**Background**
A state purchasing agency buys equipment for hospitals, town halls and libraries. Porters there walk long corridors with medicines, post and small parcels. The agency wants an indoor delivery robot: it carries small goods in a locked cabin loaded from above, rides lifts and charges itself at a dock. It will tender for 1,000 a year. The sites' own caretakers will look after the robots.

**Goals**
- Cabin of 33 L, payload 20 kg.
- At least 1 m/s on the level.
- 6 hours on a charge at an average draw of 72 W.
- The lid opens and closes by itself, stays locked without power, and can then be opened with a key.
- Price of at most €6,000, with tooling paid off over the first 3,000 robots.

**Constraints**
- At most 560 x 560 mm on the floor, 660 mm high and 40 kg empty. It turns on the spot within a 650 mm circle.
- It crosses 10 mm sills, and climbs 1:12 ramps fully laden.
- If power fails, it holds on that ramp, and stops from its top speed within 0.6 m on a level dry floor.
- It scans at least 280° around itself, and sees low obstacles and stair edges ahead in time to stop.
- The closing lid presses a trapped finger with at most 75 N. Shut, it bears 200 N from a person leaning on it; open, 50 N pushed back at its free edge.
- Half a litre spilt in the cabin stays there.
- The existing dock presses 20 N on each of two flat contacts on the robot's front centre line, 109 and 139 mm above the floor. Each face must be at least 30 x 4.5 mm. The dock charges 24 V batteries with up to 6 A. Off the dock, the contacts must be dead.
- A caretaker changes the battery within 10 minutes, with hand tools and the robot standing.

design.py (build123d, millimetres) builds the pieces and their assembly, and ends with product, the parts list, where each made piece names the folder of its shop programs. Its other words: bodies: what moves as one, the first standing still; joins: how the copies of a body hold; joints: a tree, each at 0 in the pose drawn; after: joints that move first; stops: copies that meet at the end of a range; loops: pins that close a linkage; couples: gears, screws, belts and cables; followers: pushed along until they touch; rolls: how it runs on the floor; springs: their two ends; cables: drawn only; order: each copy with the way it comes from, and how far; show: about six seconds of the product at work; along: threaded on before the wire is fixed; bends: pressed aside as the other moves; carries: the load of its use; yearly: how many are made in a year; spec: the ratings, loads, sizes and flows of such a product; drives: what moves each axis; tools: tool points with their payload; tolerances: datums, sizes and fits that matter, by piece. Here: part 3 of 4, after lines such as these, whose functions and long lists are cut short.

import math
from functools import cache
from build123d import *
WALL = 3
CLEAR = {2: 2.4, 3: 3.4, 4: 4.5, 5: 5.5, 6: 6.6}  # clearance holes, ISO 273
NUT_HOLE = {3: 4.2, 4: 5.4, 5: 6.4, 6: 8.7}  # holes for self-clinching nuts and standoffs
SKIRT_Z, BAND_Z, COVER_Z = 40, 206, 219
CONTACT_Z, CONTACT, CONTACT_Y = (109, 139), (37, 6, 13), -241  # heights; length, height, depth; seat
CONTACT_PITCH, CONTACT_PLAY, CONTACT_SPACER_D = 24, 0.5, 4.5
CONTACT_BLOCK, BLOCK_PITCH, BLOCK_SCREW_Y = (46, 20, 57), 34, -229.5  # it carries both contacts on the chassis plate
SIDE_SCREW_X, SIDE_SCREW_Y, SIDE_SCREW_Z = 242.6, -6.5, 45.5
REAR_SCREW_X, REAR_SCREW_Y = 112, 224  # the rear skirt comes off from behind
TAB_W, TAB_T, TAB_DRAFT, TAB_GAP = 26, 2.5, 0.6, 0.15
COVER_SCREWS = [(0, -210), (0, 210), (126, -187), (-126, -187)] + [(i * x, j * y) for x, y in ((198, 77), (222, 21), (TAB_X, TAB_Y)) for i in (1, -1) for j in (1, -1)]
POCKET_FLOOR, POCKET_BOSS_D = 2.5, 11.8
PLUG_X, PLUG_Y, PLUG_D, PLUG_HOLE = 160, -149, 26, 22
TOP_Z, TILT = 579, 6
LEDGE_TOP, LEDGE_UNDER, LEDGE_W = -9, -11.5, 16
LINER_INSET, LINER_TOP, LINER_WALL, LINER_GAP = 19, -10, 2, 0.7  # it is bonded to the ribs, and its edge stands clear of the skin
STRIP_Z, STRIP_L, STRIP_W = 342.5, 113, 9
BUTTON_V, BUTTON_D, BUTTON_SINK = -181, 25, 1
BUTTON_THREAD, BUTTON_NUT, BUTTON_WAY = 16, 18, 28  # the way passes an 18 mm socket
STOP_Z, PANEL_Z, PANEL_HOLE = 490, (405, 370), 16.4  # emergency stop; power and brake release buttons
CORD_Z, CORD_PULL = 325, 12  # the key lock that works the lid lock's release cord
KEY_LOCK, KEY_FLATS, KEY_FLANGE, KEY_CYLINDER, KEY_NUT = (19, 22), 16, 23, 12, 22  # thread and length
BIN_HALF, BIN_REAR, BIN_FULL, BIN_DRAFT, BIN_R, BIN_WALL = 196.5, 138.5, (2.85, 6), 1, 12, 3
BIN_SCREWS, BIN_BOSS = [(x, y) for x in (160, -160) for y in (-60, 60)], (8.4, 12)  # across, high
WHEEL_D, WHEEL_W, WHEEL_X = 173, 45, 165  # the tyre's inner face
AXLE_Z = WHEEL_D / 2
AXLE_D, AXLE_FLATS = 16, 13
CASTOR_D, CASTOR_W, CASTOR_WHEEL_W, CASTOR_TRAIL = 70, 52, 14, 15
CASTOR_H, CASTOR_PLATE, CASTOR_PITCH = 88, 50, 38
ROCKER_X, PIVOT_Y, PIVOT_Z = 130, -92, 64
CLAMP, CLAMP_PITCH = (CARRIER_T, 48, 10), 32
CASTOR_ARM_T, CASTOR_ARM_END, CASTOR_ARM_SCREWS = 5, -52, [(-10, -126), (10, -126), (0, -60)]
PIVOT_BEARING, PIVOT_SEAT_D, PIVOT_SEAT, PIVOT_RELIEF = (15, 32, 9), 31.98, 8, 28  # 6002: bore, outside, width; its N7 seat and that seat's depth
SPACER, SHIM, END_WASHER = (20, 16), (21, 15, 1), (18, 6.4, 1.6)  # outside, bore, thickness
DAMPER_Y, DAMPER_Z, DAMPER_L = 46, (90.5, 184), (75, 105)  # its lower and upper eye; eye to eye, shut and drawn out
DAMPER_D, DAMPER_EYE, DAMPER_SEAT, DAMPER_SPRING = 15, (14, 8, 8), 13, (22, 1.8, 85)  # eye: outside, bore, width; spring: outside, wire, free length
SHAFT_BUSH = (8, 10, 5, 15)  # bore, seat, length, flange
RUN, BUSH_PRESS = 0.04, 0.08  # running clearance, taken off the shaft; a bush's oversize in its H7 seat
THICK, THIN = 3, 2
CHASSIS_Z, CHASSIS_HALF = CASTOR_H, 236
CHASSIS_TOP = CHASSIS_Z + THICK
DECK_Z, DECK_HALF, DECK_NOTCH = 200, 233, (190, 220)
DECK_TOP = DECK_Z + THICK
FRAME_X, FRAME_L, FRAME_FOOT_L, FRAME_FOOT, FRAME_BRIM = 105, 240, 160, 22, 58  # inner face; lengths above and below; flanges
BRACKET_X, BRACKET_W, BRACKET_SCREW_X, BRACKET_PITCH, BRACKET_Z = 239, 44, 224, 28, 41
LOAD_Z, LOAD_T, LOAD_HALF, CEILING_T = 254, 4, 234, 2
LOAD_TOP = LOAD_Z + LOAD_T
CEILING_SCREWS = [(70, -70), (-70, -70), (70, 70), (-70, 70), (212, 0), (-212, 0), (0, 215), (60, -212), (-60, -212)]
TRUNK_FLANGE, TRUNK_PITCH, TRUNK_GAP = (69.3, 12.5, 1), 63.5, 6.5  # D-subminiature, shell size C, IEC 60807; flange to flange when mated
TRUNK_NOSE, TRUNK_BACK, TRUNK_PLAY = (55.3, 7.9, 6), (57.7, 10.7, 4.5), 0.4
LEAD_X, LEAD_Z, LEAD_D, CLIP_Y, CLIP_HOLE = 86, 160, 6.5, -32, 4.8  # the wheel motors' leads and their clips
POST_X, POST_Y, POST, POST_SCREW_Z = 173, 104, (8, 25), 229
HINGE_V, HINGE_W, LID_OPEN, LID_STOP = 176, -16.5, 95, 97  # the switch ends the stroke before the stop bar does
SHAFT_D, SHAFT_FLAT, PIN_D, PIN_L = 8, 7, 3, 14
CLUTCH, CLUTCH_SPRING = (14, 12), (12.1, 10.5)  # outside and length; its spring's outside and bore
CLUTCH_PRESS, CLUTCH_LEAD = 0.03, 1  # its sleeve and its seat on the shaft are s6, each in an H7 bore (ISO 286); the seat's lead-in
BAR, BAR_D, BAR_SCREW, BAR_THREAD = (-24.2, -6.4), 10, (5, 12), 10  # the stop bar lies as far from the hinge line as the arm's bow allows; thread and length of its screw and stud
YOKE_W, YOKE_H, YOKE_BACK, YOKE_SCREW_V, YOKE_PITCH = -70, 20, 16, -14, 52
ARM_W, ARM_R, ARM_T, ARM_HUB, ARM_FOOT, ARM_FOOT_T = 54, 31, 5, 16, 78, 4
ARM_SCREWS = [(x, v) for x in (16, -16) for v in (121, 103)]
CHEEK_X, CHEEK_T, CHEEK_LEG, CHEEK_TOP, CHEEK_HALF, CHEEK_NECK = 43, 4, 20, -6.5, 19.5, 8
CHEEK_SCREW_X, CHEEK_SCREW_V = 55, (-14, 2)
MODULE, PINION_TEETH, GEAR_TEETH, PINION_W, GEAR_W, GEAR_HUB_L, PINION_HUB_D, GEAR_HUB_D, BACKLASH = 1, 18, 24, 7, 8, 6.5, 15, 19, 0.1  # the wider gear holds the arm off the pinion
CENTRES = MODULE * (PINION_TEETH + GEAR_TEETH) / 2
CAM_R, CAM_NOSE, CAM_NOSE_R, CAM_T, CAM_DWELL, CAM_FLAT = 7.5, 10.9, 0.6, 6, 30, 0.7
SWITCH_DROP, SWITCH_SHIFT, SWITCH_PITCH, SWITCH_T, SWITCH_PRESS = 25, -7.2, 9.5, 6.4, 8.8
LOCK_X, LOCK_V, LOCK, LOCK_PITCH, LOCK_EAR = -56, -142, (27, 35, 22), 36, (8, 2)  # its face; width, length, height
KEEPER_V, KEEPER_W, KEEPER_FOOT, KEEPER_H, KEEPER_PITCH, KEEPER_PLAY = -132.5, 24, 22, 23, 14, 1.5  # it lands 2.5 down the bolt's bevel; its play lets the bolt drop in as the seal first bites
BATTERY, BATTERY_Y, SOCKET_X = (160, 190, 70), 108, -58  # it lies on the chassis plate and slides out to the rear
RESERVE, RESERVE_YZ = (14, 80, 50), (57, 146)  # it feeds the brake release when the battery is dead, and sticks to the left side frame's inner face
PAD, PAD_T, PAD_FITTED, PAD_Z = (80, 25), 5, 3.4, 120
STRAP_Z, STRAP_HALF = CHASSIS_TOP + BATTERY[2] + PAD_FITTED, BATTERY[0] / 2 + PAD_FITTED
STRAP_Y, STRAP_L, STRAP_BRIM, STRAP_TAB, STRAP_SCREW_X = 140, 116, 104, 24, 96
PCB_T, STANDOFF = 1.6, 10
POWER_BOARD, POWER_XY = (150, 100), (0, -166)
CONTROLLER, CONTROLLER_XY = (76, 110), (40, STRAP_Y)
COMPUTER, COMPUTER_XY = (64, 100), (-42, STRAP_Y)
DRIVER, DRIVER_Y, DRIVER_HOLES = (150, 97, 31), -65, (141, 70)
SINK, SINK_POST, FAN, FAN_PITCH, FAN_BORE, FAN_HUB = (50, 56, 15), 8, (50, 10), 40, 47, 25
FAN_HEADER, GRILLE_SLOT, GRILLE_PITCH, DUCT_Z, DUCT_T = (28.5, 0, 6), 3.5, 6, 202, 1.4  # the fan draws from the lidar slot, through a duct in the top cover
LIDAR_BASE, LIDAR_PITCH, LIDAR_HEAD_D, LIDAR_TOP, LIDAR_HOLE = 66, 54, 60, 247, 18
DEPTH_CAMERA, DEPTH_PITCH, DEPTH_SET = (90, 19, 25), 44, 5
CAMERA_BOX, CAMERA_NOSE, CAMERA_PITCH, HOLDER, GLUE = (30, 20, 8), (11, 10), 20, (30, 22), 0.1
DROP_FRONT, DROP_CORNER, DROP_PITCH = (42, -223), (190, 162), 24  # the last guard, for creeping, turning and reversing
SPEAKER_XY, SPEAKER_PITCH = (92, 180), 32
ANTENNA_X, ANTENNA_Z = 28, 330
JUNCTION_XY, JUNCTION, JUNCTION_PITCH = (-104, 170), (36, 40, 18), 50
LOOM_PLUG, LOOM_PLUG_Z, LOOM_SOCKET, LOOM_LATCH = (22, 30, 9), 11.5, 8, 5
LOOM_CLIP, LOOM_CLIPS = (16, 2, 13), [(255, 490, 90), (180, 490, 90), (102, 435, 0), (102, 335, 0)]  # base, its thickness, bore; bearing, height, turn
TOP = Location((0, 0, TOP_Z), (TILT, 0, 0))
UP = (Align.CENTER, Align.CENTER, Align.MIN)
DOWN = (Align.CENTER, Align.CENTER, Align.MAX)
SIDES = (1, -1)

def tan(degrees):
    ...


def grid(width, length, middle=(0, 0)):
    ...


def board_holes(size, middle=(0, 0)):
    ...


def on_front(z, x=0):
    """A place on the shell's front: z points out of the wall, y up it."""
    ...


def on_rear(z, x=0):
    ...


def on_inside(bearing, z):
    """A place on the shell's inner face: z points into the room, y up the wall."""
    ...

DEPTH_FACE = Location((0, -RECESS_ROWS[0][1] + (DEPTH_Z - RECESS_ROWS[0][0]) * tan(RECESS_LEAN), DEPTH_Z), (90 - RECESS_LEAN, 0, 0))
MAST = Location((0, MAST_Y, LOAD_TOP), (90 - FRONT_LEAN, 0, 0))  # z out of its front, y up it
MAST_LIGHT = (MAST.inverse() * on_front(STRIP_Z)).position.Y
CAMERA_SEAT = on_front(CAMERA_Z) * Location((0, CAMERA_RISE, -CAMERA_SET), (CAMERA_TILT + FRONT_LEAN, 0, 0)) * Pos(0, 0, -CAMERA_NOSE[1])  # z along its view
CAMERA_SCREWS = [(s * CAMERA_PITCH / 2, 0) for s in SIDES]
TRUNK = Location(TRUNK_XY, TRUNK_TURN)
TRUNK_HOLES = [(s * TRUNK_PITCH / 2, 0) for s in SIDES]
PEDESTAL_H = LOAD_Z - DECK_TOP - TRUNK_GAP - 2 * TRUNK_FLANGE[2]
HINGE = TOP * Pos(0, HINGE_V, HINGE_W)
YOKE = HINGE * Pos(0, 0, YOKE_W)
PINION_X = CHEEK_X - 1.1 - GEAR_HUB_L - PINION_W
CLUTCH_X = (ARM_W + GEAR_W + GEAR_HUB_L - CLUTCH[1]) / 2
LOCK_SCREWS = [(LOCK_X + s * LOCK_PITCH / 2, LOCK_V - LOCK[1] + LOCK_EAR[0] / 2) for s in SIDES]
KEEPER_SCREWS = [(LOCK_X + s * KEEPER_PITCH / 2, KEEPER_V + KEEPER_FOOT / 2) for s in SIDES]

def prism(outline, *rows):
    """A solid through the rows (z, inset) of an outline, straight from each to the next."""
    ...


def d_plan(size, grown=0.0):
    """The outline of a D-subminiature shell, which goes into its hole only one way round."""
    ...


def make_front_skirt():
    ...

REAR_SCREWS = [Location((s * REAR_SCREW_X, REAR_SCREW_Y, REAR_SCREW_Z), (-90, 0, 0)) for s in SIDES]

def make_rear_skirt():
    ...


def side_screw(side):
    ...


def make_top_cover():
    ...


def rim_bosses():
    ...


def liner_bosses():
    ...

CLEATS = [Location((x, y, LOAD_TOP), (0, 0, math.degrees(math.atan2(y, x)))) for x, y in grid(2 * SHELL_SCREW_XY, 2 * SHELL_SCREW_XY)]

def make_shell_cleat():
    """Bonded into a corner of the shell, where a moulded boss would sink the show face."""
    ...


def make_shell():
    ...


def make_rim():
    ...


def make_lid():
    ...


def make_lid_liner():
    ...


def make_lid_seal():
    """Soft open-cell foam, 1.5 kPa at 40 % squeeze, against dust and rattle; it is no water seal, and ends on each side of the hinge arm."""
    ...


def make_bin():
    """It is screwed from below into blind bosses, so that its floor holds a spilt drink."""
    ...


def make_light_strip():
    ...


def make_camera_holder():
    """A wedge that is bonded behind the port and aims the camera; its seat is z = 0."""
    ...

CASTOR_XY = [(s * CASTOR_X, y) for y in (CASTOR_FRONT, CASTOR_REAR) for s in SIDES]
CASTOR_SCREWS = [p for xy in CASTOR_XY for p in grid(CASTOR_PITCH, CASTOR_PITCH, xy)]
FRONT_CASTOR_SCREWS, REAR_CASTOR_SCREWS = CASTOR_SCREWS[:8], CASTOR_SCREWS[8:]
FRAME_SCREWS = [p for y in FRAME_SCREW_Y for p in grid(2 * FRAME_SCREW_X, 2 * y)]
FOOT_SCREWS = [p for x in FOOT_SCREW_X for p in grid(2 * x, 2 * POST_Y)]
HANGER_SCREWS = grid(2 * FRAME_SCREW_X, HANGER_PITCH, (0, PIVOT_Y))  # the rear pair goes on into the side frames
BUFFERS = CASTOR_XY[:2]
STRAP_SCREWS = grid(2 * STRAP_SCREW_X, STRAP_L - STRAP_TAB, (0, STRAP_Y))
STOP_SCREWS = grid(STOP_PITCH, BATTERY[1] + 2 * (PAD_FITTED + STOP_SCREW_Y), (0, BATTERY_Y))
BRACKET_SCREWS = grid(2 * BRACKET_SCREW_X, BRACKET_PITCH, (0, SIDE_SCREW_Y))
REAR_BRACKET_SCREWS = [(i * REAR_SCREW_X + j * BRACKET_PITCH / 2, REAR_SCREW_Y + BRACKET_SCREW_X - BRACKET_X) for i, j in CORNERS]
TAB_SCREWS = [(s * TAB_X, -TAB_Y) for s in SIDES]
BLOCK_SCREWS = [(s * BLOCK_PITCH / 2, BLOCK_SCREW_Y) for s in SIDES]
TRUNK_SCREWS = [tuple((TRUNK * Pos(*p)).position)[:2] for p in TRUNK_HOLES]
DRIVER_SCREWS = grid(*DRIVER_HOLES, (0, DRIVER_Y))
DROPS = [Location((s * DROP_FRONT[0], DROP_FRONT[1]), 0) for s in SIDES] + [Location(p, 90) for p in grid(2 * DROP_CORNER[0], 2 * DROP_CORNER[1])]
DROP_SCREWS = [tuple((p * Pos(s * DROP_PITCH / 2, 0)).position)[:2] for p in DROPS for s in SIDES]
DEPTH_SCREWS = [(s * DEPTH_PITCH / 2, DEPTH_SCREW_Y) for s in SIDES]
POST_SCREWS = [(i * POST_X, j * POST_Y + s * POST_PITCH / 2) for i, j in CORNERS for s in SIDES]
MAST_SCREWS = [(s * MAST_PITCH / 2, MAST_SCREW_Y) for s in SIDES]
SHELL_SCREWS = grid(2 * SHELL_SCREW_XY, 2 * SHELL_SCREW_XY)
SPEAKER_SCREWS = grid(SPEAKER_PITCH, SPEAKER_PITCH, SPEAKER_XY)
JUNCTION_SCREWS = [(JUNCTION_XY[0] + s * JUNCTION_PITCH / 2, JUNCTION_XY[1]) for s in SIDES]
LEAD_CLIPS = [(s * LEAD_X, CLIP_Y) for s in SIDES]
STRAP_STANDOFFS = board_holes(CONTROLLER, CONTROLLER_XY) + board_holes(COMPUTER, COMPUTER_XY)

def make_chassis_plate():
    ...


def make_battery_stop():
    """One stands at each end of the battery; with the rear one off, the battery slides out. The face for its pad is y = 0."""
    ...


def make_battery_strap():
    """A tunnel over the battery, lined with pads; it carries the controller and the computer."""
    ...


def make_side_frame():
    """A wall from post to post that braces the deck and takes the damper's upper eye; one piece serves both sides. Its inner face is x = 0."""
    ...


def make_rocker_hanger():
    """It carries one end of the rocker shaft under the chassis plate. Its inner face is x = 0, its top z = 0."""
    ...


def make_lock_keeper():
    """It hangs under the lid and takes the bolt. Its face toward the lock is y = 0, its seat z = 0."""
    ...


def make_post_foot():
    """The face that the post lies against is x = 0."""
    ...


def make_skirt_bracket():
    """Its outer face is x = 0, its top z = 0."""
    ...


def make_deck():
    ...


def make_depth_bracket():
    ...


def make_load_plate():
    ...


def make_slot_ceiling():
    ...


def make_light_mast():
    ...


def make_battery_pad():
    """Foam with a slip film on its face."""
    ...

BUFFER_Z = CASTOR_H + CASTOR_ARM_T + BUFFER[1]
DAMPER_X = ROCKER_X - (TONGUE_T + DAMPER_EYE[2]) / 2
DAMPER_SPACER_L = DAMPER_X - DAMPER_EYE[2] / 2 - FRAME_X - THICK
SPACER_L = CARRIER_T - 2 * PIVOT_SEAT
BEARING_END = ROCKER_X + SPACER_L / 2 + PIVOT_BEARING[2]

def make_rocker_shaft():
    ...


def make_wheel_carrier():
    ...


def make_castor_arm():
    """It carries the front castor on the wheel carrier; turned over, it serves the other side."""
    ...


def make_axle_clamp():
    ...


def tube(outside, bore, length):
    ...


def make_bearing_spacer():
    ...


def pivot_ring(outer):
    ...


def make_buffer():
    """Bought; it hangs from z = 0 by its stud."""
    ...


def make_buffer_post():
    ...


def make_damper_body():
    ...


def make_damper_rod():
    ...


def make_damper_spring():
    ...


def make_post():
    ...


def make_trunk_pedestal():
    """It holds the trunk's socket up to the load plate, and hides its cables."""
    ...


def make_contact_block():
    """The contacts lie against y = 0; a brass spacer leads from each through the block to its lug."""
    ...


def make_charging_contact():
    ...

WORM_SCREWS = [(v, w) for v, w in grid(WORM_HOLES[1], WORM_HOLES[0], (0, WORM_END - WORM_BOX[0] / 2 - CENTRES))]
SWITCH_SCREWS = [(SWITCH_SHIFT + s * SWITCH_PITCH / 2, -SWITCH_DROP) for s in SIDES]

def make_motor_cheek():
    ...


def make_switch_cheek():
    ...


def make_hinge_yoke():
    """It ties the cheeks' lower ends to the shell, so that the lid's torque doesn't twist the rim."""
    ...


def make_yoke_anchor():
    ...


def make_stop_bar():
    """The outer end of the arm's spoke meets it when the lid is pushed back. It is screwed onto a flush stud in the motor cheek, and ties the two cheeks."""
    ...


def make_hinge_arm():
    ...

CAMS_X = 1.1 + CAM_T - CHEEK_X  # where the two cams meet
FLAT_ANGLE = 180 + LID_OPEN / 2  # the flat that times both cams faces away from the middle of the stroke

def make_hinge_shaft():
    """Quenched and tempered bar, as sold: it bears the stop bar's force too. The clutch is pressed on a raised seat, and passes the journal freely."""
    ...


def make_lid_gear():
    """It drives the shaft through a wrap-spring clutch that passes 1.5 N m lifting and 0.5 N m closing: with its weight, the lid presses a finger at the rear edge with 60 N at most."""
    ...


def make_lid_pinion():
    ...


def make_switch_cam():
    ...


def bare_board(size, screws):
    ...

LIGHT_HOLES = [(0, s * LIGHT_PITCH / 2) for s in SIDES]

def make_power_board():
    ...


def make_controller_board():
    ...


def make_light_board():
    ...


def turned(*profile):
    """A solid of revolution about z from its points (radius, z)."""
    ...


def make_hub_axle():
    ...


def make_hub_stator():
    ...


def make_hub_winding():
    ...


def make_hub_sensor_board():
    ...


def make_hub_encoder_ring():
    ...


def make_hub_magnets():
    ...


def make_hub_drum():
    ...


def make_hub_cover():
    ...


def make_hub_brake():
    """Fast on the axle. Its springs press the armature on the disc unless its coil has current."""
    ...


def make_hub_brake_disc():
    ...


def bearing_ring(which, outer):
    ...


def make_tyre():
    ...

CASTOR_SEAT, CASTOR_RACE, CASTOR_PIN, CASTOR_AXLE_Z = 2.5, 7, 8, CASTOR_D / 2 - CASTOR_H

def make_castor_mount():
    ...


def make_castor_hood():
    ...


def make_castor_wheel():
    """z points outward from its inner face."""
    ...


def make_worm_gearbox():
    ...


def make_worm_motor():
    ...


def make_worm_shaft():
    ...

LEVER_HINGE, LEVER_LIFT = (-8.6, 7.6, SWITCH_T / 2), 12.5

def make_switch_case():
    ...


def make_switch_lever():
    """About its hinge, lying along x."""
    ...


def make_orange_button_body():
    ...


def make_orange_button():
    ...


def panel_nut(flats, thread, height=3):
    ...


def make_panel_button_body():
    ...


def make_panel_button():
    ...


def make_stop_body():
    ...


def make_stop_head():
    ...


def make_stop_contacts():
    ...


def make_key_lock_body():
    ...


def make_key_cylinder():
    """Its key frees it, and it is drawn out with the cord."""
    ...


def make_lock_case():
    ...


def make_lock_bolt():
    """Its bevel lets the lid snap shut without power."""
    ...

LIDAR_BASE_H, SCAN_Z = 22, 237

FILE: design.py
def make_lidar_base():
    with BuildPart() as base:
        with BuildSketch():
            RectangleRounded(LIDAR_BASE, LIDAR_BASE, 6)
        extrude(amount=LIDAR_BASE_H)
        chamfer(base.edges().group_by(Axis.Z)[-1], 2)
        with Locations((0, 0, LIDAR_BASE_H)):
            Hole(10.05, 12)
        with Locations(*grid(LIDAR_PITCH, LIDAR_PITCH)):
            Cylinder(1.5, 7, align=UP, mode=Mode.SUBTRACT)
    return base.part


def make_lidar_head():
    with BuildPart() as head:
        with Locations((0, 0, LIDAR_BASE_H + 0.5)):
            Cylinder(LIDAR_HEAD_D / 2, LIDAR_TOP - DECK_TOP - LIDAR_BASE_H - 0.5, align=UP)
            fillet(head.edges().group_by(Axis.Z)[-1], 3)
            Cylinder(10, 12.4, align=DOWN)
        with Locations(*[Location((s * 8, 6 - LIDAR_HEAD_D / 2, SCAN_Z - DECK_TOP), (90, 0, 0)) for s in SIDES]):
            Cylinder(6, 10, align=UP, mode=Mode.SUBTRACT)  # sender and receiver
    return head.part


def make_depth_camera():
    with BuildPart() as camera:
        with BuildSketch():
            SlotOverall(*DEPTH_CAMERA[:2])
        extrude(amount=-DEPTH_CAMERA[2])
        with BuildSketch():
            with Locations((-29, 0), (-10, 0), (22, 0)):
                Circle(7.5)
                Circle(6.7, mode=Mode.SUBTRACT)
        extrude(amount=-0.8, mode=Mode.SUBTRACT)  # rings round its lenses
        with Locations(*[(s * DEPTH_PITCH / 2, 0, -DEPTH_CAMERA[2]) for s in SIDES]):
            Cylinder(1.5, 6, align=UP, mode=Mode.SUBTRACT)
    return camera.part


def make_camera():
    """Its nose rises from z = 0."""
    with BuildPart() as camera:
        Box(*CAMERA_BOX, align=DOWN)
        fillet(camera.edges().filter_by(Axis.Z), 3)
        Cylinder(CAMERA_NOSE[0] / 2, CAMERA_NOSE[1], align=UP)
        with Locations(*[(s * 2.8, 0, CAMERA_NOSE[1]) for s in SIDES]):
            Cylinder(2.2, 0.1, align=DOWN, mode=Mode.SUBTRACT)  # lens and infrared lamp, each under a cover glass of its own
        with Locations(*CAMERA_SCREWS):
            Hole(CLEAR[3] / 2)
    return camera.part


def make_drop_sensor():
    with BuildPart() as sensor:
        Box(DROP_PITCH + 9, 14, 12, align=DOWN)
        fillet(sensor.edges().filter_by(Axis.Z), 3)
        with Locations((4, 0, -12), (-4, 0, -12)):
            Cylinder(2.5, 1, align=UP, mode=Mode.SUBTRACT)
        with Locations(*[(s * DROP_PITCH / 2, 0, 0) for s in SIDES]):
            Hole(1.5, 7)
    return sensor.part


BATTERY_LEAD = (SOCKET_X, BATTERY[1] / 2 + 2, 55)


def make_battery():
    with BuildPart() as battery:
        Box(*BATTERY, align=UP)
        fillet(battery.edges(), 4)
        with Locations(BATTERY_LEAD):
            Box(18, 4, 10, align=(Align.CENTER, Align.MAX, Align.CENTER))  # XT60 socket
    return battery.part

def make_reserve_battery():
    """Its sticky face is x = 0."""
    with BuildPart() as battery:
        Box(*RESERVE, align=(Align.MAX, Align.CENTER, Align.CENTER))
        fillet(battery.edges(), 2)
    return battery.part


def make_motor_driver():
    long, wide, high = DRIVER
    with BuildPart() as driver:
        Box(long, wide, 3, align=UP)
        with Locations(*grid(*DRIVER_HOLES)):
            Hole(CLEAR[4] / 2)
        with Locations((0, 9, 0)):
            Box(long - 22, wide - 18, high, align=UP)
        with Locations(*[(x, 9 - wide / 2, 0) for x in (-46, -15, 15, 46)]):
            Box(26, 18, 20, align=UP)  # sockets: right motor, CAN, supply, left motor
        with Locations((0, 12, high)):
            with GridLocations(10, 0, 11, 1):
                Box(5, wide - 40, 4, align=DOWN, mode=Mode.SUBTRACT)  # cooling ribs
    return driver.part


def make_computer():
    with BuildPart() as computer:
        add(bare_board(COMPUTER, board_holes(COMPUTER)))
        with Locations(*[(x, s * (COMPUTER[1] / 2 - 8), PCB_T) for x in (-15, 0, 15) for s in SIDES]):
            Box(13.5, 16, 8, align=UP)  # USB, supply and serial sockets
        with Locations((*FAN_HEADER[:2], PCB_T)):
            Box(4.5, 8, FAN_HEADER[2], align=UP)
    return computer.part


FAN_SCREWS = grid(FAN_PITCH, FAN_PITCH)


def make_computer_sink():
    with BuildPart() as sink:
        with Locations((0, 0, PCB_T)):
            Box(*SINK, align=UP)
        with Locations((0, 0, PCB_T + 3)):
            with GridLocations(6, 0, 8, 1):
                Box(4, *SINK[1:], align=UP, mode=Mode.SUBTRACT)
        with Locations(*[(x, y, PCB_T + SINK[2]) for x, y in FAN_SCREWS]):
            Box(SINK_POST, SINK_POST, SINK[2], align=DOWN)
            Hole(1.5, 9)
    return sink.part


def make_fan_frame():
    """It lies on z = 0 and blows downward."""
    side, deep = FAN
    with BuildPart() as frame:
        with BuildSketch():
            RectangleRounded(side, side, 4)
            Circle(FAN_BORE / 2, mode=Mode.SUBTRACT)
            with Locations(*FAN_SCREWS):
                Circle(CLEAR[3] / 2, mode=Mode.SUBTRACT)
        extrude(amount=deep)
        Cylinder(FAN_HUB / 2, 2, align=UP)
        with PolarLocations((FAN_BORE + FAN_HUB) / 4, 3):
            Box((FAN_BORE - FAN_HUB) / 2 + 2, 3.5, 2, align=UP)  # struts
        Cylinder(1.5, deep - 2, align=UP)  # spindle
    return frame.part


def make_fan_rotor():
    low, high = 2.4, FAN[1] - 0.5
    with BuildPart() as rotor:
        with Locations((0, 0, (low + high) / 2)):
            with PolarLocations((FAN_BORE + FAN_HUB) / 4 - 1, 7):
                Box((FAN_BORE - FAN_HUB) / 2 + 2, 10, 0.8, rotation=(35, 0, 0))  # flat blades
            Cylinder(FAN_BORE / 2 - 0.7, high - low, mode=Mode.INTERSECT)
            Cylinder(FAN_HUB / 2, high - low)
        Cylinder(1.53, FAN[1] - 1.9, align=UP, mode=Mode.SUBTRACT)
    return rotor.part


def make_speaker():
    """It faces down; its flange lies on z = 0."""
    with BuildPart() as speaker:
        with BuildSketch():
            RectangleRounded(40, 40, 4)
            with Locations(*grid(SPEAKER_PITCH, SPEAKER_PITCH)):
                Circle(CLEAR[3] / 2, mode=Mode.SUBTRACT)
        extrude(amount=2)
        add(turned((0, 2), (18, 2), (12, 10), (14, 10), (14, 18), (0, 18)))
        Cone(17, 5, 6, align=UP, mode=Mode.SUBTRACT)
    return speaker.part


def make_body_connector():
    with BuildPart() as connector:
        with BuildSketch():
            SlotCenterToCenter(JUNCTION_PITCH, 10)
            with Locations(*[(s * JUNCTION_PITCH / 2, 0) for s in SIDES]):
                Circle(CLEAR[3] / 2, mode=Mode.SUBTRACT)
        extrude(amount=2)
        Box(*JUNCTION, align=UP)
        with Locations((JUNCTION[0] / 2, 0, LOOM_PLUG_Z)):
            Box(2 * LOOM_SOCKET, LOOM_PLUG[1] + 0.2, LOOM_PLUG[2] + 0.2, mode=Mode.SUBTRACT)
            with Locations((LOOM_LATCH - LOOM_SOCKET + 0.1, 0, 0)):
                Box(4, 9, JUNCTION[2], align=(Align.MAX, Align.CENTER, Align.MIN), mode=Mode.SUBTRACT)  # window for the plug's latch
    return connector.part


def make_loom_plug():
    with BuildPart() as plug:
        Box(*LOOM_PLUG, align=(Align.MIN, Align.CENTER, Align.CENTER))
        chamfer(plug.faces().sort_by(Axis.X)[0].edges(), 0.6)
        with BuildSketch(Plane.XZ):
            with Locations((LOOM_LATCH, LOOM_PLUG[2] / 2)):
                Polygon((-3, 0), (0, 0), (0, 0.6), align=None)
        extrude(amount=4, both=True)  # its latch
    return plug.part


def make_loom_clip():
    """Its sticky base is z = 0, and the leads run along y."""
    base, thick, bore = LOOM_CLIP
    with BuildPart() as clip:
        Box(base, base, thick, align=UP)
        with Locations(Location((0, 0, thick + bore / 2), (90, 0, 0))):
            Cylinder(bore / 2 + 1.2, 6)
            Cylinder(bore / 2, 6, mode=Mode.SUBTRACT)
    return clip.part


def trunk_flange():
    with BuildSketch() as flange:
        RectangleRounded(*TRUNK_FLANGE[:2], 1)
        with Locations(*TRUNK_HOLES):
            Circle(CLEAR[3] / 2, mode=Mode.SUBTRACT)
    return flange.sketch


def make_trunk_socket():
    """Its flange lies on the pedestal, at z = 0."""
    flange, nose = TRUNK_FLANGE[2], lambda grown: d_plan(TRUNK_NOSE, grown)
    with BuildPart() as socket:
        extrude(trunk_flange(), flange)
        extrude(d_plan(TRUNK_BACK), TRUNK_BACK[2], dir=(0, 0, -1))
        add(prism(nose, (flange, 0), (flange + TRUNK_NOSE[2] - 0.6, 0), (flange + TRUNK_NOSE[2], -0.6)))
    return socket.part


def make_trunk_plug():
    """Its flange lies under the load plate, at z = 0; its flared shell finds the socket as the upper body is set down."""
    flange, nose = TRUNK_FLANGE[2], lambda grown: d_plan(TRUNK_NOSE, grown)
    mouth = -flange - TRUNK_NOSE[2]
    with BuildPart() as plug:
        extrude(trunk_flange(), -flange)
        extrude(d_plan(TRUNK_BACK), TRUNK_BACK[2], dir=(0, 0, 1))
        add(prism(nose, (mouth, 1.5), (mouth + 2, 0.6), (-flange, 0.6)))
        add(prism(nose, (mouth, 1), (mouth + 2, 0.1), (-flange, 0.1)), mode=Mode.SUBTRACT)
    return plug.part


def make_antenna():
    with BuildPart() as antenna:
        Box(16, 60, 0.6, align=UP)
    return antenna.part


def make_ring_terminal():
    with BuildPart() as terminal:
        with BuildSketch():
            Circle(3.2)
            Rectangle(8, 3.6, align=(Align.MAX, Align.CENTER))
            Circle(1.6, mode=Mode.SUBTRACT)
        extrude(amount=0.8)
        with Locations((-7, 0, 2.4)):
            Cylinder(2.3, 10, rotation=(0, -90, 0), align=UP)
    return terminal.part


def make_lead_clip():
    """It hangs from the deck, whose underside is z = 0, and grips a motor lead."""
    drop, peg = DECK_Z - LEAD_Z, CLIP_HOLE / 2 - 0.05
    with BuildPart() as clip:
        add(turned((0, -drop), (2, -drop), (2, -1.5), (6, -1.5), (6, 0), (peg, 0), (peg, THICK), (peg + 0.55, THICK), (1.2, THICK + 4), (0, THICK + 4)))
        Box(1.6, 8, THICK + 4, align=UP, mode=Mode.SUBTRACT)
        with Locations(Location((0, 0, -drop), (90, 0, 0))):
            Cylinder(LEAD_D / 2 + 1.5, 6)
            Cylinder(LEAD_D / 2 + 0.05, 6, mode=Mode.SUBTRACT)
    return clip.part


def make_hole_plug():
    return turned((0, 0.8), (0, -0.7), (PLUG_HOLE / 2 - 1.5, -0.7), (PLUG_HOLE / 2 - 1.5, -6), (PLUG_HOLE / 2 - 0.3, -6), (PLUG_HOLE / 2 + 0.35, -WALL - 0.6), (PLUG_HOLE / 2 - 0.05, -WALL - 0.05),
                  (PLUG_HOLE / 2 - 0.05, 0), (PLUG_D / 2, 0), (PLUG_D / 2 - 0.5, 1.2), (PLUG_D / 2 - 2, 1.2), (PLUG_D / 2 - 2.5, 0.8))


# ==== Standard parts

BUTTON_HEADS = {3: (5.7, 1.65, 2), 4: (7.6, 2.2, 2.5), 5: (9.5, 2.75, 3), 6: (10.5, 3.3, 4)}  # ISO 7380: across, high, key
CAP_HEADS = {2: (3.8, 2, 1.5), 6: (10, 6, 5)}  # ISO 4762
PAN_HEADS = {2.9: (5.5, 2.4), 3.9: (7.4, 3.2)}  # ISO 7049
CLINCH_BODIES = {3: (6.3, 1.5), 4: (7.9, 2), 5: (8.7, 2), 6: (11, 4)}


def socketed(solid, top, key, depth):
    with BuildPart() as screw:
        add(solid)
        with BuildSketch(Plane.XY.offset(top)):
            RegularPolygon(key / 2, 6, major_radius=False)
        extrude(amount=-depth, mode=Mode.SUBTRACT)
    return screw.part


def shank(d, length):
    return [(0, -length), (0.38 * d, -length), (d / 2, 0.12 * d - length)]


@cache
def button_screw(d, length):
    across, high, key = BUTTON_HEADS[d]
    with BuildPart() as screw:
        with BuildSketch(Plane.XZ):
            with BuildLine():
                Polyline((0.2 * across + 0.3, high), (0, high), *shank(d, length), (d / 2, 0), (across / 2, 0), (across / 2, 0.15 * high))
                SagittaArc((0.2 * across + 0.3, high), (across / 2, 0.15 * high), 0.1 * high)
            make_face()
        revolve(axis=Axis.Z)
    return socketed(screw.part, high, key, 0.6 * high)


@cache
def cap_screw(d, length):
    across, high, key = CAP_HEADS[d]
    return socketed(turned(*shank(d, length), (d / 2, 0), (across / 2, 0), (across / 2, high), (0, high)), high, key, 0.6 * high)


@cache
def sunk_screw(d, length):
    return socketed(turned(*shank(d, length), (d / 2, -0.62 * d), (1.12 * d, 0), (0, 0)), 0, BUTTON_HEADS[d][2], 0.4 * d)


@cache
def set_screw(d, length):
    return socketed(turned(*shank(d, length), (d / 2, 0), (0, 0)), 0, d / 2, 0.4 * length)


@cache
def tapping_screw(d, length):
    across, high = PAN_HEADS[d]
    with BuildPart() as screw:
        add(turned((0, -length), (0.1 * d, -length), (d / 2, 0.8 * d - length), (d / 2, 0), (across / 2, 0), (across / 2, 0.58 * high), (0.33 * across, high), (0, high)))
        with Locations((0, 0, high)):
            for turn in (0, 90):
                Box(d, 0.2 * d, 0.6 * high, rotation=(0, 0, turn), align=DOWN, mode=Mode.SUBTRACT)
    return screw.part


@cache
def clinch_nut(d):
    across, high = CLINCH_BODIES[d]
    return turned((d / 2, -0.9), (NUT_HOLE[d] / 2, -0.9), (NUT_HOLE[d] / 2, 0), (across / 2, 0), (across / 2, high), (d / 2, high))


def clinch_stud(d, length):
    """Its head lies flush with the sheet's far face, at z = 0."""
    return turned(*[(r, -z) for r, z in shank(d, length)], (d / 2, 0), (0, 0))


@cache
def flanged_bush(bore, seat, length, flange):
    outside = (seat + BUSH_PRESS) / 2
    return turned((bore / 2, 1 - length), (outside - 0.4, 1 - length), (outside, 1.8 - length), (outside, 0), (flange / 2, 0), (flange / 2, 1), (bore / 2 + 0.3, 1), (bore / 2, 0.7))


def make_lock_nut():
    with BuildPart() as nut:
        with BuildSketch():
            RegularPolygon(4, 6, major_radius=False)
        extrude(amount=4.7)
        with Locations((0, 0, 4.7)):
            Cone(3.75, 3.2, 1.5, align=UP)
        Hole(2.5)
    return nut.part


def make_insert():
    return turned((1.5, -4), (2, -4), (2, 0), (1.5, 0))


def make_spring_pin():
    with BuildPart() as pin:
        Cylinder(PIN_D / 2, PIN_L)
        chamfer(pin.edges().filter_by(GeomType.CIRCLE), 0.3)
        Hole(PIN_D / 2 - 0.6)
        Box(0.36, PIN_D, PIN_L, align=(Align.CENTER, Align.MAX, Align.CENTER), mode=Mode.SUBTRACT)
    return pin.part


# ==== Where the pieces sit

FLIP, ALONG, AGAINST, FORWARD, BACKWARD = Rot(180, 0, 0), Rot(0, 90, 0), Rot(0, -90, 0), Rot(90, 0, 0), Rot(-90, 0, 0)


def upright_at(places, z):
    return [Pos(x, y, z) for x, y in places]


def hanging_at(places, z):
    return [Pos(x, y, z) * FLIP for x, y in places]


def sided(x, y, z):
    """The same piece on both sides, turned round for the right one."""
    return Location((x, y, z), (0, 0, 0 if x > 0 else 180))


HUBS = [Location((s * WHEEL_X, 0, AXLE_Z), (0, s * 90, 0)) for s in SIDES]
CARRIERS = [Pos(s * ROCKER_X, 0, AXLE_Z) for s in SIDES]
PIVOTS = [Location((0, PIVOT_Y, PIVOT_Z), (0, s * 90, 0)) for s in SIDES]  # z points outward from the middle
PIVOT_BEARINGS = [p * Pos(0, 0, x) for x in (ROCKER_X - SPACER_L / 2 - PIVOT_BEARING[2], ROCKER_X + SPACER_L / 2) for p in PIVOTS]
BATTERY_SEAT = Pos(0, BATTERY_Y, CHASSIS_TOP)
RESERVE_SEAT = Pos(FRAME_X, *RESERVE_YZ)
BATTERY_STOPS = [BATTERY_SEAT * Rot(0, 0, turn) * Pos(0, BATTERY[1] / 2 + PAD_FITTED, 0) for turn in (180, 0)]
PADS = [*[p * Pos(0, 0, PAD_Z - CHASSIS_TOP) * FORWARD for p in BATTERY_STOPS], *[Location((s * STRAP_HALF, STRAP_Y, PAD_Z), (0, 0, -s * 90)) * FORWARD for s in SIDES], Location((0, STRAP_Y, STRAP_Z), (180, 0, 90))]
CASTORS = [Location((x, y, CASTOR_H), (0, 0, 90 if y < 0 else -90)) for x, y in CASTOR_XY]
DAMPER_FEET, DAMPER_TOPS = ([Pos(s * DAMPER_X, DAMPER_Y, z) for s in SIDES] for z in DAMPER_Z)
LOWER_EYES, UPPER_EYES = ([p * Rot(0, s * 90, 0) for p, s in zip(eyes, SIDES)] for eyes in (DAMPER_FEET, DAMPER_TOPS))  # z points outward
CASTOR_WHEELS = [c * Location((CASTOR_TRAIL, s * (CASTOR_W / 2 - CASTOR_WHEEL_W), CASTOR_AXLE_Z), (-s * 90, 0, 0)) for c in CASTORS for s in SIDES]
FEET = [sided(x, y, DECK_TOP) for x, y in grid(2 * POST_X - POST[0], 2 * POST_Y)]
BRACKETS = [sided(s * BRACKET_X, SIDE_SCREW_Y, CHASSIS_Z) for s in SIDES] + [Location((s * REAR_SCREW_X, REAR_SCREW_Y, CHASSIS_TOP), (0, 0, 90)) * FLIP for s in SIDES]
CONTACTS = [Pos(0, CONTACT_Y, z) * FORWARD for z in CONTACT_Z]
TERMINALS = [Pos(-CONTACT_PITCH / 2, CONTACT_Y + CONTACT_BLOCK[1], z) * BACKWARD for z in CONTACT_Z]
DEPTH_SEAT = DEPTH_FACE * Pos(0, 0, -DEPTH_SET)
POWER_SEAT = Pos(*POWER_XY, CHASSIS_Z + STANDOFF)
CONTROLLER_SEAT, COMPUTER_SEAT = (Pos(*xy, STRAP_Z + STANDOFF) for xy in (CONTROLLER_XY, COMPUTER_XY))
FAN_SEAT = COMPUTER_SEAT * Pos(0, 0, PCB_T + SINK[2])
SOCKET_SEAT, KEY_SEAT = TRUNK * Pos(0, 0, DECK_TOP + PEDESTAL_H), on_rear(CORD_Z)
CLUTCH_SEAT = HINGE * Pos(CLUTCH_X, 0, 0) * ALONG
LIGHT_SEAT = MAST * Pos(0, MAST_LIGHT, STANDOFF - THIN)
ANTENNAS = [Location((s * ANTENNA_X, BIN_REAR - (TOP_Z + 10 - ANTENNA_Z) * tan(BIN_DRAFT), ANTENNA_Z), (-90 - BIN_DRAFT, 0, 0)) for s in SIDES]
BUTTON_SEAT = TOP * Pos(0, BUTTON_V, -BUTTON_SINK)
STOP_SEAT, PANEL_SEATS = on_rear(STOP_Z), [on_rear(z) for z in PANEL_Z]
WORM_SEAT = HINGE * Pos(CHEEK_X + CHEEK_T, 0, -CENTRES) * AGAINST
PINION_SEAT = HINGE * Pos(PINION_X, 0, -CENTRES) * ALONG * Rot(0, 0, 90)
SHAFT_SEAT = HINGE * ALONG * Rot(0, 0, FLAT_ANGLE)
CAM_SEATS = [SHAFT_SEAT * Pos(0, 0, CAMS_X + CAM_T) * FLIP, SHAFT_SEAT * Pos(0, 0, CAMS_X - CAM_T)]  # shut, open: the one is the other turned over
SWITCH_SEATS = [HINGE * Pos(k * SWITCH_T - CHEEK_X, SWITCH_SHIFT, -SWITCH_DROP) * Location(Plane.YZ) for k in (1, 0)]
LOCK_SEAT = TOP * Pos(LOCK_X, LOCK_V, LEDGE_UNDER)
LOOM_SEAT = Pos(JUNCTION_XY[0] + JUNCTION[0] / 2 - LOOM_SOCKET, JUNCTION_XY[1], LOAD_TOP + LOOM_PLUG_Z)
LOOM_CLIP_SEATS = [on_inside(bearing, z) * Location((0, 0, 0.15), (0, 0, turn)) for bearing, z, turn in LOOM_CLIPS]
CHEEK_SCREWS = [(s * CHEEK_SCREW_X, HINGE_V + v) for s in SIDES for v in CHEEK_SCREW_V]

if __name__ == "__main__":
    tapped_standoff, panel_body, panel_button = tube(NUT_HOLE[3], 3, STANDOFF), make_panel_button_body(), make_panel_button()
    assembly = Compound(children=[
        Pos(0, 0, CHASSIS_Z) * make_chassis_plate(),  # Chassis plate-1
        *[sided(s * FRAME_X, 0, CHASSIS_TOP) * make_side_frame() for s in SIDES],  # Side frame
        *[p * make_battery_stop() for p in BATTERY_STOPS],  # Battery stop
        Pos(0, STRAP_Y, CHASSIS_TOP) * make_battery_strap(),  # Battery strap-1
        *[p * make_skirt_bracket() for p in BRACKETS],  # Skirt bracket
        Pos(0, 0, DECK_Z) * make_deck(),  # Deck-1
        make_depth_bracket(),  # Depth camera bracket-1
        *[p * make_post_foot() for p in FEET],  # Post foot
        *[p * make_post() for p in upright_at(grid(2 * POST_X, 2 * POST_Y), DECK_TOP)],  # Post
        Pos(0, 0, LOAD_Z) * make_load_plate(),  # Load plate-1
        Pos(0, 0, LOAD_Z - CEILING_T) * make_slot_ceiling(),  # Slot ceiling-1
        make_light_mast(),  # Light mast-1
        make_front_skirt(),  # Front skirt-1
        make_rear_skirt(),  # Rear skirt-1
        make_top_cover(),  # Top cover-1
        make_shell(),  # Shell-1
        *[p * make_shell_cleat() for p in CLEATS],  # Shell cleat
        make_bin(),  # Bin-1
        TOP * make_rim(),  # Rim-1
        TOP * make_lid(),  # Lid-1
        TOP * make_lid_liner(),  # Lid liner-1
        TOP * make_lid_seal(),  # Lid seal-1
        on_front(STRIP_Z) * make_light_strip(),  # Light strip-1
        CAMERA_SEAT * make_camera_holder(),  # Camera holder-1
        Pos(0, CONTACT_Y, CHASSIS_TOP) * make_contact_block(),  # Contact block-1
        *[p * make_charging_contact() for p in CONTACTS],  # Charging contact
        *[p * FLIP * tube(CONTACT_SPACER_D, 3.2, CONTACT_BLOCK[1]) for p in TERMINALS],  # Contact spacer
        *[p * make_ring_terminal() for p in TERMINALS],  # Ring terminal
        *[Pos(s * PLUG_X, PLUG_Y, COVER_Z) * make_hole_plug() for s in SIDES],  # Hole plug
        *[sided(s * FRAME_X, PIVOT_Y, CHASSIS_Z) * make_rocker_hanger() for s in SIDES],  # Rocker hanger
        PIVOTS[0] * make_rocker_shaft(),  # Rocker shaft-1
        *[p * pivot_ring(False) for p in PIVOT_BEARINGS],  # Pivot bearing inner ring
        *[p * pivot_ring(True) for p in PIVOT_BEARINGS],  # Pivot bearing outer ring
        *[p * Pos(0, 0, ROCKER_X - SPACER_L / 2) * make_bearing_spacer() for p in PIVOTS],  # Bearing spacer
        *[p * Pos(0, 0, FRAME_X + THICK) * tube(*SHIM) for p in PIVOTS],  # Pivot shim
        *[p * Pos(0, 0, BEARING_END) * tube(*END_WASHER) for p in PIVOTS],  # Pivot washer
        *[p * make_buffer_post() for p in upright_at(BUFFERS, BUFFER_Z)],  # Buffer post
        *[p * make_buffer() for p in upright_at(BUFFERS, BUFFER_Z)],  # Buffer
        *[p * make_damper_body() for p in DAMPER_TOPS],  # Damper body
        *[p * make_damper_rod() for p in DAMPER_FEET],  # Damper rod
        *[p * Pos(0, 0, DAMPER_SEAT) * make_damper_spring() for p in DAMPER_FEET],  # Damper spring
        *[p * Pos(0, 0, -DAMPER_EYE[2] / 2) * tube(DAMPER_EYE[1], 5.2, DAMPER_EYE[2]) for p in LOWER_EYES + UPPER_EYES],  # Damper sleeve
        *[p * Pos(0, 0, -DAMPER_EYE[2] / 2 - DAMPER_SPACER_L) * tube(12, 5.3, DAMPER_SPACER_L) for p in UPPER_EYES],  # Damper spacer
        *[Location((s * ROCKER_X, 0, CASTOR_H + CASTOR_ARM_T / 2), (0, 90 - s * 90, 0)) * make_castor_arm() for s in SIDES],  # Castor arm
        *[p * make_wheel_carrier() for p in CARRIERS],  # Wheel carrier
        *[p * Pos(0, 0, -AXLE_FLATS / 2) * make_axle_clamp() for p in CARRIERS],  # Axle clamp
        *[p * make_hub_axle() for p in HUBS],  # Hub axle
        *[p * make_hub_stator() for p in HUBS],  # Hub stator
        *[p * make_hub_winding() for p in HUBS],  # Hub winding
        *[p * make_hub_sensor_board() for p in HUBS],  # Hub sensor board
        *[p * make_hub_encoder_ring() for p in HUBS],  # Hub encoder ring
        *[p * make_hub_magnets() for p in HUBS],  # Hub magnets
        *[p * make_hub_drum() for p in HUBS],  # Hub drum
        *[p * make_hub_cover() for p in HUBS],  # Hub cover
        *[p * make_hub_brake() for p in HUBS],  # Hub brake
        *[p * make_hub_brake_disc() for p in HUBS],  # Hub brake disc
        *[p * bearing_ring("cover", False) for p in HUBS],  # Cover bearing inner ring
        *[p * bearing_ring("cover", True) for p in HUBS],  # Cover bearing outer ring
        *[p * bearing_ring("drum", False) for p in HUBS],  # Drum bearing inner ring
        *[p * bearing_ring("drum", True) for p in HUBS],  # Drum bearing outer ring
        *[p * make_tyre() for p in HUBS],  # Tyre
        *[p * make_castor_mount() for p in CASTORS],  # Castor mount
        *[p * make_castor_hood() for p in CASTORS],  # Castor hood
        *[p * make_castor_wheel() for p in CASTOR_WHEELS],  # Castor wheel
        HINGE * Pos(CHEEK_X, 0, 0) * make_motor_cheek(),  # Motor cheek-1
        HINGE * Pos(-CHEEK_X, 0, 0) * make_switch_cheek(),  # Switch cheek-1
        *[HINGE * Location((s * CHEEK_X, 0, 0), (0, -s * 90, 0)) * flanged_bush(*SHAFT_BUSH) for s in SIDES],  # Shaft bush
        YOKE * make_hinge_yoke(),  # Hinge yoke-1
        YOKE * make_yoke_anchor(),  # Yoke anchor-1
        HINGE * Pos(0, *BAR) * ALONG * make_stop_bar(),  # Stop bar-1
        HINGE * make_hinge_arm(),  # Hinge arm-1
        SHAFT_SEAT * make_hinge_shaft(),  # Hinge shaft-1
        HINGE * Pos(ARM_W / 2, 0, 0) * ALONG * make_lid_gear(),  # Lid gear-1
        CLUTCH_SEAT * tube(CLUTCH_SPRING[1], SHAFT_D, CLUTCH[1]),  # Clutch hub-1
        CLUTCH_SEAT * tube(*CLUTCH_SPRING, CLUTCH[1]),  # Clutch wrap-1
        CLUTCH_SEAT * tube(CLUTCH[0] + CLUTCH_PRESS, CLUTCH_SPRING[0], CLUTCH[1]),  # Clutch sleeve-1
        PINION_SEAT * make_lid_pinion(),  # Lid pinion-1
        *[p * make_switch_cam() for p in CAM_SEATS],  # Switch cam
        WORM_SEAT * make_worm_gearbox(),  # Lid gearbox-1
        WORM_SEAT * make_worm_motor(),  # Lid motor-1
        WORM_SEAT * Rot(0, 0, 90) * make_worm_shaft(),  # Lid motor shaft-1
        *[p * make_switch_case() for p in SWITCH_SEATS],  # Limit switch
        *[p * Location(LEVER_HINGE, (0, 0, LEVER_LIFT - pressed)) * make_switch_lever() for p, pressed in zip(SWITCH_SEATS, (SWITCH_PRESS, 0))],  # Switch lever
        LOCK_SEAT * make_lock_case(),  # Lid lock-1
        LOCK_SEAT * make_lock_bolt(),  # Lock bolt-1
        TOP * Pos(LOCK_X, KEEPER_V, LINER_TOP - LINER_WALL) * make_lock_keeper(),  # Lock keeper-1
        BUTTON_SEAT * make_orange_button_body(),  # Lid button body-1
        BUTTON_SEAT * make_orange_button(),  # Lid button-1
        TOP * Pos(0, BUTTON_V, -WALL) * panel_nut(BUTTON_NUT, BUTTON_THREAD),  # Lid button nut-1
        STOP_SEAT * make_stop_body(),  # Emergency stop body-1
        STOP_SEAT * make_stop_head(),  # Emergency stop head-1
        STOP_SEAT * Pos(0, 0, -WALL - 4) * tube(20, 16, 4),  # Emergency stop nut-1
        STOP_SEAT * make_stop_contacts(),  # Emergency stop contacts-1
        PANEL_SEATS[0] * panel_body,  # Power button body-1
        PANEL_SEATS[0] * panel_button,  # Power button-1
        PANEL_SEATS[0] * Pos(0, 0, -WALL) * panel_nut(18, 16),  # Power button nut-1
        PANEL_SEATS[1] * panel_body,  # Brake release body-1
        PANEL_SEATS[1] * panel_button,  # Brake release button-1
        PANEL_SEATS[1] * Pos(0, 0, -WALL) * panel_nut(18, 16),  # Brake release nut-1
        KEY_SEAT * make_key_lock_body(),  # Key lock body-1
        KEY_SEAT * make_key_cylinder(),  # Key cylinder-1

        KEY_SEAT * Pos(0, 0, -WALL - 0.05) * panel_nut(KEY_NUT, KEY_LOCK[0]),  # Key lock nut-1
        BATTERY_SEAT * make_battery(),  # Battery-1
        RESERVE_SEAT * make_reserve_battery(),  # Reserve battery-1
        *[p * make_battery_pad() for p in PADS],  # Battery pad
        POWER_SEAT * make_power_board(),  # Power board-1
        CONTROLLER_SEAT * make_controller_board(),  # Controller board-1
        LIGHT_SEAT * make_light_board(),  # Light board-1
        COMPUTER_SEAT * make_computer(),  # Computer-1
        COMPUTER_SEAT * make_computer_sink(),  # Computer heat sink-1
        FAN_SEAT * make_fan_frame(),  # Fan frame-1
        FAN_SEAT * make_fan_rotor(),  # Fan rotor-1
        Pos(0, DRIVER_Y, CHASSIS_TOP) * make_motor_driver(),  # Motor driver-1
        Pos(0, 0, DECK_TOP) * make_lidar_base(),  # Lidar base-1
        Pos(0, 0, DECK_TOP) * make_lidar_head(),  # Lidar head-1
        DEPTH_SEAT * make_depth_camera(),  # Depth camera-1
        CAMERA_SEAT * make_camera(),  # Camera-1
        *[Pos(0, 0, CHASSIS_Z) * p * make_drop_sensor() for p in DROPS],  # Drop sensor
        Pos(*SPEAKER_XY, LOAD_TOP) * make_speaker(),  # Speaker-1
        Pos(*JUNCTION_XY, LOAD_TOP) * make_body_connector(),  # Body connector-1
        LOOM_SEAT * make_loom_plug(),  # Loom plug-1
        *[p * make_loom_clip() for p in LOOM_CLIP_SEATS],  # Loom clip
        TRUNK * Pos(0, 0, DECK_TOP) * make_trunk_pedestal(),  # Trunk pedestal-1
        SOCKET_SEAT * make_trunk_socket(),  # Trunk socket-1
        TRUNK * Pos(0, 0, LOAD_Z) * make_trunk_plug(),  # Trunk plug-1
        *[p * make_lead_clip() for p in upright_at(LEAD_CLIPS, DECK_Z)],  # Lead clip
        *[p * make_antenna() for p in ANTENNAS],  # Antenna
        *[p * make_lock_nut() for p in hanging_at(CASTOR_SCREWS, CASTOR_H - CASTOR_SEAT)],  # Castor nut
        *[p * clinch_nut(4) for p in upright_at(TAB_SCREWS, CHASSIS_TOP)],  # Skirt nut
        *[p * clinch_nut(4) for p in hanging_at(DRIVER_SCREWS, CHASSIS_Z)],  # Driver nut
        *[p * clinch_nut(5) for p in upright_at(HANGER_SCREWS[:2], CHASSIS_TOP)],  # Hanger nut
        *[p * Pos(0, 0, FRAME_X - DAMPER_X) * FLIP * clinch_nut(5) for p in UPPER_EYES],  # Damper nut
        *[p * clinch_nut(5) for p in hanging_at(STRAP_SCREWS + STOP_SCREWS, CHASSIS_Z)],  # Strap nut
        *[p * clinch_nut(5) for p in upright_at(FRAME_SCREWS, CHASSIS_TOP + THICK) + hanging_at(FOOT_SCREWS, DECK_Z - THICK)],  # Frame nut
        *[p * clinch_nut(4) for p in hanging_at(BRACKET_SCREWS, CHASSIS_Z - THIN) + upright_at(REAR_BRACKET_SCREWS, CHASSIS_TOP + THIN)],  # Bracket nut
        *[p * Pos(-THIN, 0, SIDE_SCREW_Z - CHASSIS_Z) * AGAINST * clinch_nut(3) for p in BRACKETS],  # Side nut
        *[p * clinch_nut(4) for p in hanging_at(COVER_SCREWS, DECK_Z)],  # Cover nut
        *[p * clinch_nut(4) for p in hanging_at(DEPTH_SCREWS, DECK_Z - THIN)],  # Depth bracket nut
        *[p * Pos(-THICK, 0, POST_SCREW_Z - DECK_TOP) * AGAINST * clinch_nut(6) for p in FEET],  # Post nut
        *[p * clinch_nut(4) for p in hanging_at(MAST_SCREWS, LOAD_Z)],  # Load plate nut
        *[YOKE * Location((s * (CHEEK_X - THICK), YOKE_SCREW_V, 0), (0, -s * 90, 0)) * clinch_nut(4) for s in SIDES],  # Yoke nut
        *[p * tapped_standoff for p in upright_at(board_holes(POWER_BOARD, POWER_XY), CHASSIS_Z)],  # Chassis standoff
        *[p * tapped_standoff for p in upright_at(STRAP_STANDOFFS, STRAP_Z)],  # Strap standoff
        *[LIGHT_SEAT * p * tapped_standoff for p in upright_at(LIGHT_HOLES, -STANDOFF)],  # Mast standoff
        *[TOP * p * make_insert() for p in hanging_at(CHEEK_SCREWS, CHEEK_TOP)],  # Rim insert
        *[p * button_screw(5, 16) for p in upright_at(FRONT_CASTOR_SCREWS, CASTOR_H + CASTOR_ARM_T)],  # Front castor screw
        *[p * button_screw(5, 12) for p in upright_at(REAR_CASTOR_SCREWS, CHASSIS_TOP)],  # Castor screw
        *[p * button_screw(5, 10) for p in hanging_at([xy for xy in FRAME_SCREWS if xy not in HANGER_SCREWS], CHASSIS_Z)],  # Frame screw
        *[p * button_screw(5, 12) for p in hanging_at(HANGER_SCREWS, CHASSIS_Z - THICK)],  # Hanger screw
        *[p * Pos(0, 0, -DAMPER_EYE[2] / 2) * FLIP * button_screw(5, 16) for p in LOWER_EYES],  # Lower damper screw
        *[p * Pos(0, 0, DAMPER_EYE[2] / 2) * button_screw(5, 25) for p in UPPER_EYES],  # Upper damper screw
        *[p * button_screw(6, 16) for p in upright_at(BUFFERS, DECK_TOP)],  # Buffer post screw
        *[p * button_screw(5, 10) for p in upright_at(STOP_SCREWS, CHASSIS_TOP + THICK)],  # Battery stop screw
        *[p * tapping_screw(3.9, 16) for p in hanging_at(BLOCK_SCREWS, CHASSIS_Z)],  # Contact block screw
        *[FAN_SEAT * p * button_screw(3, 16) for p in upright_at(FAN_SCREWS, FAN[1])],  # Fan screw
        *[p * button_screw(3, 8) for p in hanging_at(TRUNK_SCREWS, DECK_Z)],  # Pedestal screw
        *[p * button_screw(3, 6) for p in upright_at(TRUNK_SCREWS, DECK_TOP + PEDESTAL_H + TRUNK_FLANGE[2]) + hanging_at(TRUNK_SCREWS, LOAD_Z - TRUNK_FLANGE[2])],  # Trunk screw
        *[p * button_screw(5, 8) for p in upright_at(STRAP_SCREWS, CHASSIS_TOP + THIN)],  # Strap screw
        *[p * button_screw(4, 8) for p in upright_at(BRACKET_SCREWS, CHASSIS_TOP) + hanging_at(REAR_BRACKET_SCREWS, CHASSIS_Z)],  # Bracket screw
        *[p * button_screw(3, 8) for p in upright_at(DROP_SCREWS, CHASSIS_TOP)],  # Drop sensor screw
        *[p * button_screw(4, 10) for p in upright_at(DRIVER_SCREWS, CHASSIS_TOP + 3)],  # Driver screw
        *[p * Pos(0, 0, BEARING_END + END_WASHER[2]) * button_screw(6, 16) for p in PIVOTS],  # Pivot screw
        *[Pos(s * ROCKER_X, 0, 0) * p * button_screw(6, 16) for s in SIDES for p in upright_at(CASTOR_ARM_SCREWS, CASTOR_H + CASTOR_ARM_T)],  # Castor arm screw
        *[c * p * cap_screw(6, 25) for c in CARRIERS for p in hanging_at([(0, s * CLAMP_PITCH / 2) for s in SIDES], -AXLE_FLATS / 2 - CLAMP[2])],  # Clamp screw
        *[POWER_SEAT * p * button_screw(3, 6) for p in upright_at(board_holes(POWER_BOARD), PCB_T)],  # Power board screw
        *[p * button_screw(3, 6) for p in upright_at(STRAP_STANDOFFS, STRAP_Z + STANDOFF + PCB_T)],  # Board screw
        *[LIGHT_SEAT * p * button_screw(3, 6) for p in upright_at(LIGHT_HOLES, PCB_T)],  # Light board screw
        *[CAMERA_SEAT * p * tapping_screw(2.9, 16) for p in hanging_at(CAMERA_SCREWS, -CAMERA_BOX[2])],  # Camera screw
        *[DEPTH_SEAT * p * button_screw(3, 6) for p in hanging_at([(s * DEPTH_PITCH / 2, 0) for s in SIDES], -DEPTH_CAMERA[2] - THIN)],  # Depth camera screw
        *[p * button_screw(4, 8) for p in upright_at(DEPTH_SCREWS, DECK_TOP)],  # Depth bracket screw
        *[p * button_screw(3, 8) for p in hanging_at(grid(LIDAR_PITCH, LIDAR_PITCH), DECK_Z)],  # Lidar screw
        *[p * button_screw(5, 12) for p in upright_at(FOOT_SCREWS, DECK_TOP + THICK)],  # Foot screw
        *[Pos(s * CONTACT_PITCH / 2, CONTACT_Y + CONTACT_BLOCK[1] + 0.8 * (s < 0), z) * BACKWARD * button_screw(3, 25) for z in CONTACT_Z for s in SIDES],  # Contact screw
        *[p * button_screw(4, 8) for p in hanging_at(TAB_SCREWS, CHASSIS_Z - TAB_GAP - TAB_T)],  # Skirt screw
        *[side_screw(s) * sunk_screw(3, 8) for s in SIDES],  # Side screw
        *[p * Pos(0, 0, POCKET_FLOOR) * button_screw(3, 8) for p in REAR_SCREWS],  # Rear skirt screw
        *[p * button_screw(4, 8) for p in upright_at(COVER_SCREWS, DECK_TOP + POCKET_FLOOR)],  # Cover screw
        *[p * Pos(POST[0], 0, POST_SCREW_Z - DECK_TOP) * ALONG * button_screw(6, 16) for p in FEET],  # Post screw
        *[p * sunk_screw(4, 12) for p in upright_at(POST_SCREWS, LOAD_TOP)],  # Load plate screw
        *[p * button_screw(3, 5) for p in hanging_at(CEILING_SCREWS, LOAD_Z - CEILING_T)],  # Ceiling screw
        *[p * tapping_screw(3.9, 13) for p in hanging_at(BIN_SCREWS, LOAD_Z)],  # Bin screw
        *[p * button_screw(4, 8) for p in upright_at(MAST_SCREWS, LOAD_TOP + THIN)],  # Mast screw
        *[p * button_screw(3, 5) for p in upright_at(SPEAKER_SCREWS + JUNCTION_SCREWS, LOAD_TOP + 2)],  # Speaker and connector screw
        *[p * tapping_screw(3.9, 16) for p in hanging_at(SHELL_SCREWS, LOAD_Z)],  # Shell screw
        *[TOP * p * tapping_screw(2.9, 9.5) for p in hanging_at(rim_bosses(), LEDGE_UNDER)],  # Rim screw
        *[TOP * p * tapping_screw(2.9, 9.5) for p in hanging_at(liner_bosses(), LINER_TOP - LINER_WALL)],  # Liner screw
        *[TOP * p * tapping_screw(2.9, 13) for p in hanging_at(ARM_SCREWS, LINER_TOP - LINER_WALL - ARM_FOOT_T)],  # Arm screw
        *[TOP * p * tapping_screw(2.9, 9.5) for p in hanging_at(KEEPER_SCREWS, LINER_TOP - LINER_WALL - THIN)],  # Keeper screw
        *[TOP * p * tapping_screw(2.9, 9.5) for p in hanging_at(LOCK_SCREWS, LEDGE_UNDER - LOCK_EAR[1])],  # Lock screw
        *[TOP * p * button_screw(3, 8) for p in hanging_at(CHEEK_SCREWS, CHEEK_TOP - CHEEK_T)],  # Cheek screw
        *[HINGE * Pos(CHEEK_X, v, w) * AGAINST * button_screw(4, 8) for v, w in WORM_SCREWS],  # Lid motor screw
        HINGE * Pos(CHEEK_X + CHEEK_T, *BAR) * AGAINST * clinch_stud(*BAR_SCREW),  # Stop bar stud-1
        HINGE * Pos(-CHEEK_X - CHEEK_T, *BAR) * AGAINST * button_screw(*BAR_SCREW),  # Stop bar screw-1
        *[YOKE * Location((s * (CHEEK_X + CHEEK_T), YOKE_SCREW_V, 0), (0, s * 90, 0)) * button_screw(4, 10) for s in SIDES],  # Yoke screw
        *[YOKE * Pos(s * YOKE_PITCH / 2, YOKE_BACK - THICK, 0) * FORWARD * tapping_screw(3.9, 13) for s in SIDES],  # Anchor screw
        *[HINGE * Pos(2 * SWITCH_T - CHEEK_X, v, w) * ALONG * cap_screw(2, 16) for v, w in SWITCH_SCREWS],  # Switch screw
        HINGE * FORWARD * make_spring_pin(),  # Cross pin-1
        PINION_SEAT * Pos(SHAFT_FLAT - SHAFT_D / 2 + 4, 0, PINION_W + GEAR_HUB_L / 2) * ALONG * set_screw(4, 4),  # Pinion set screw-1
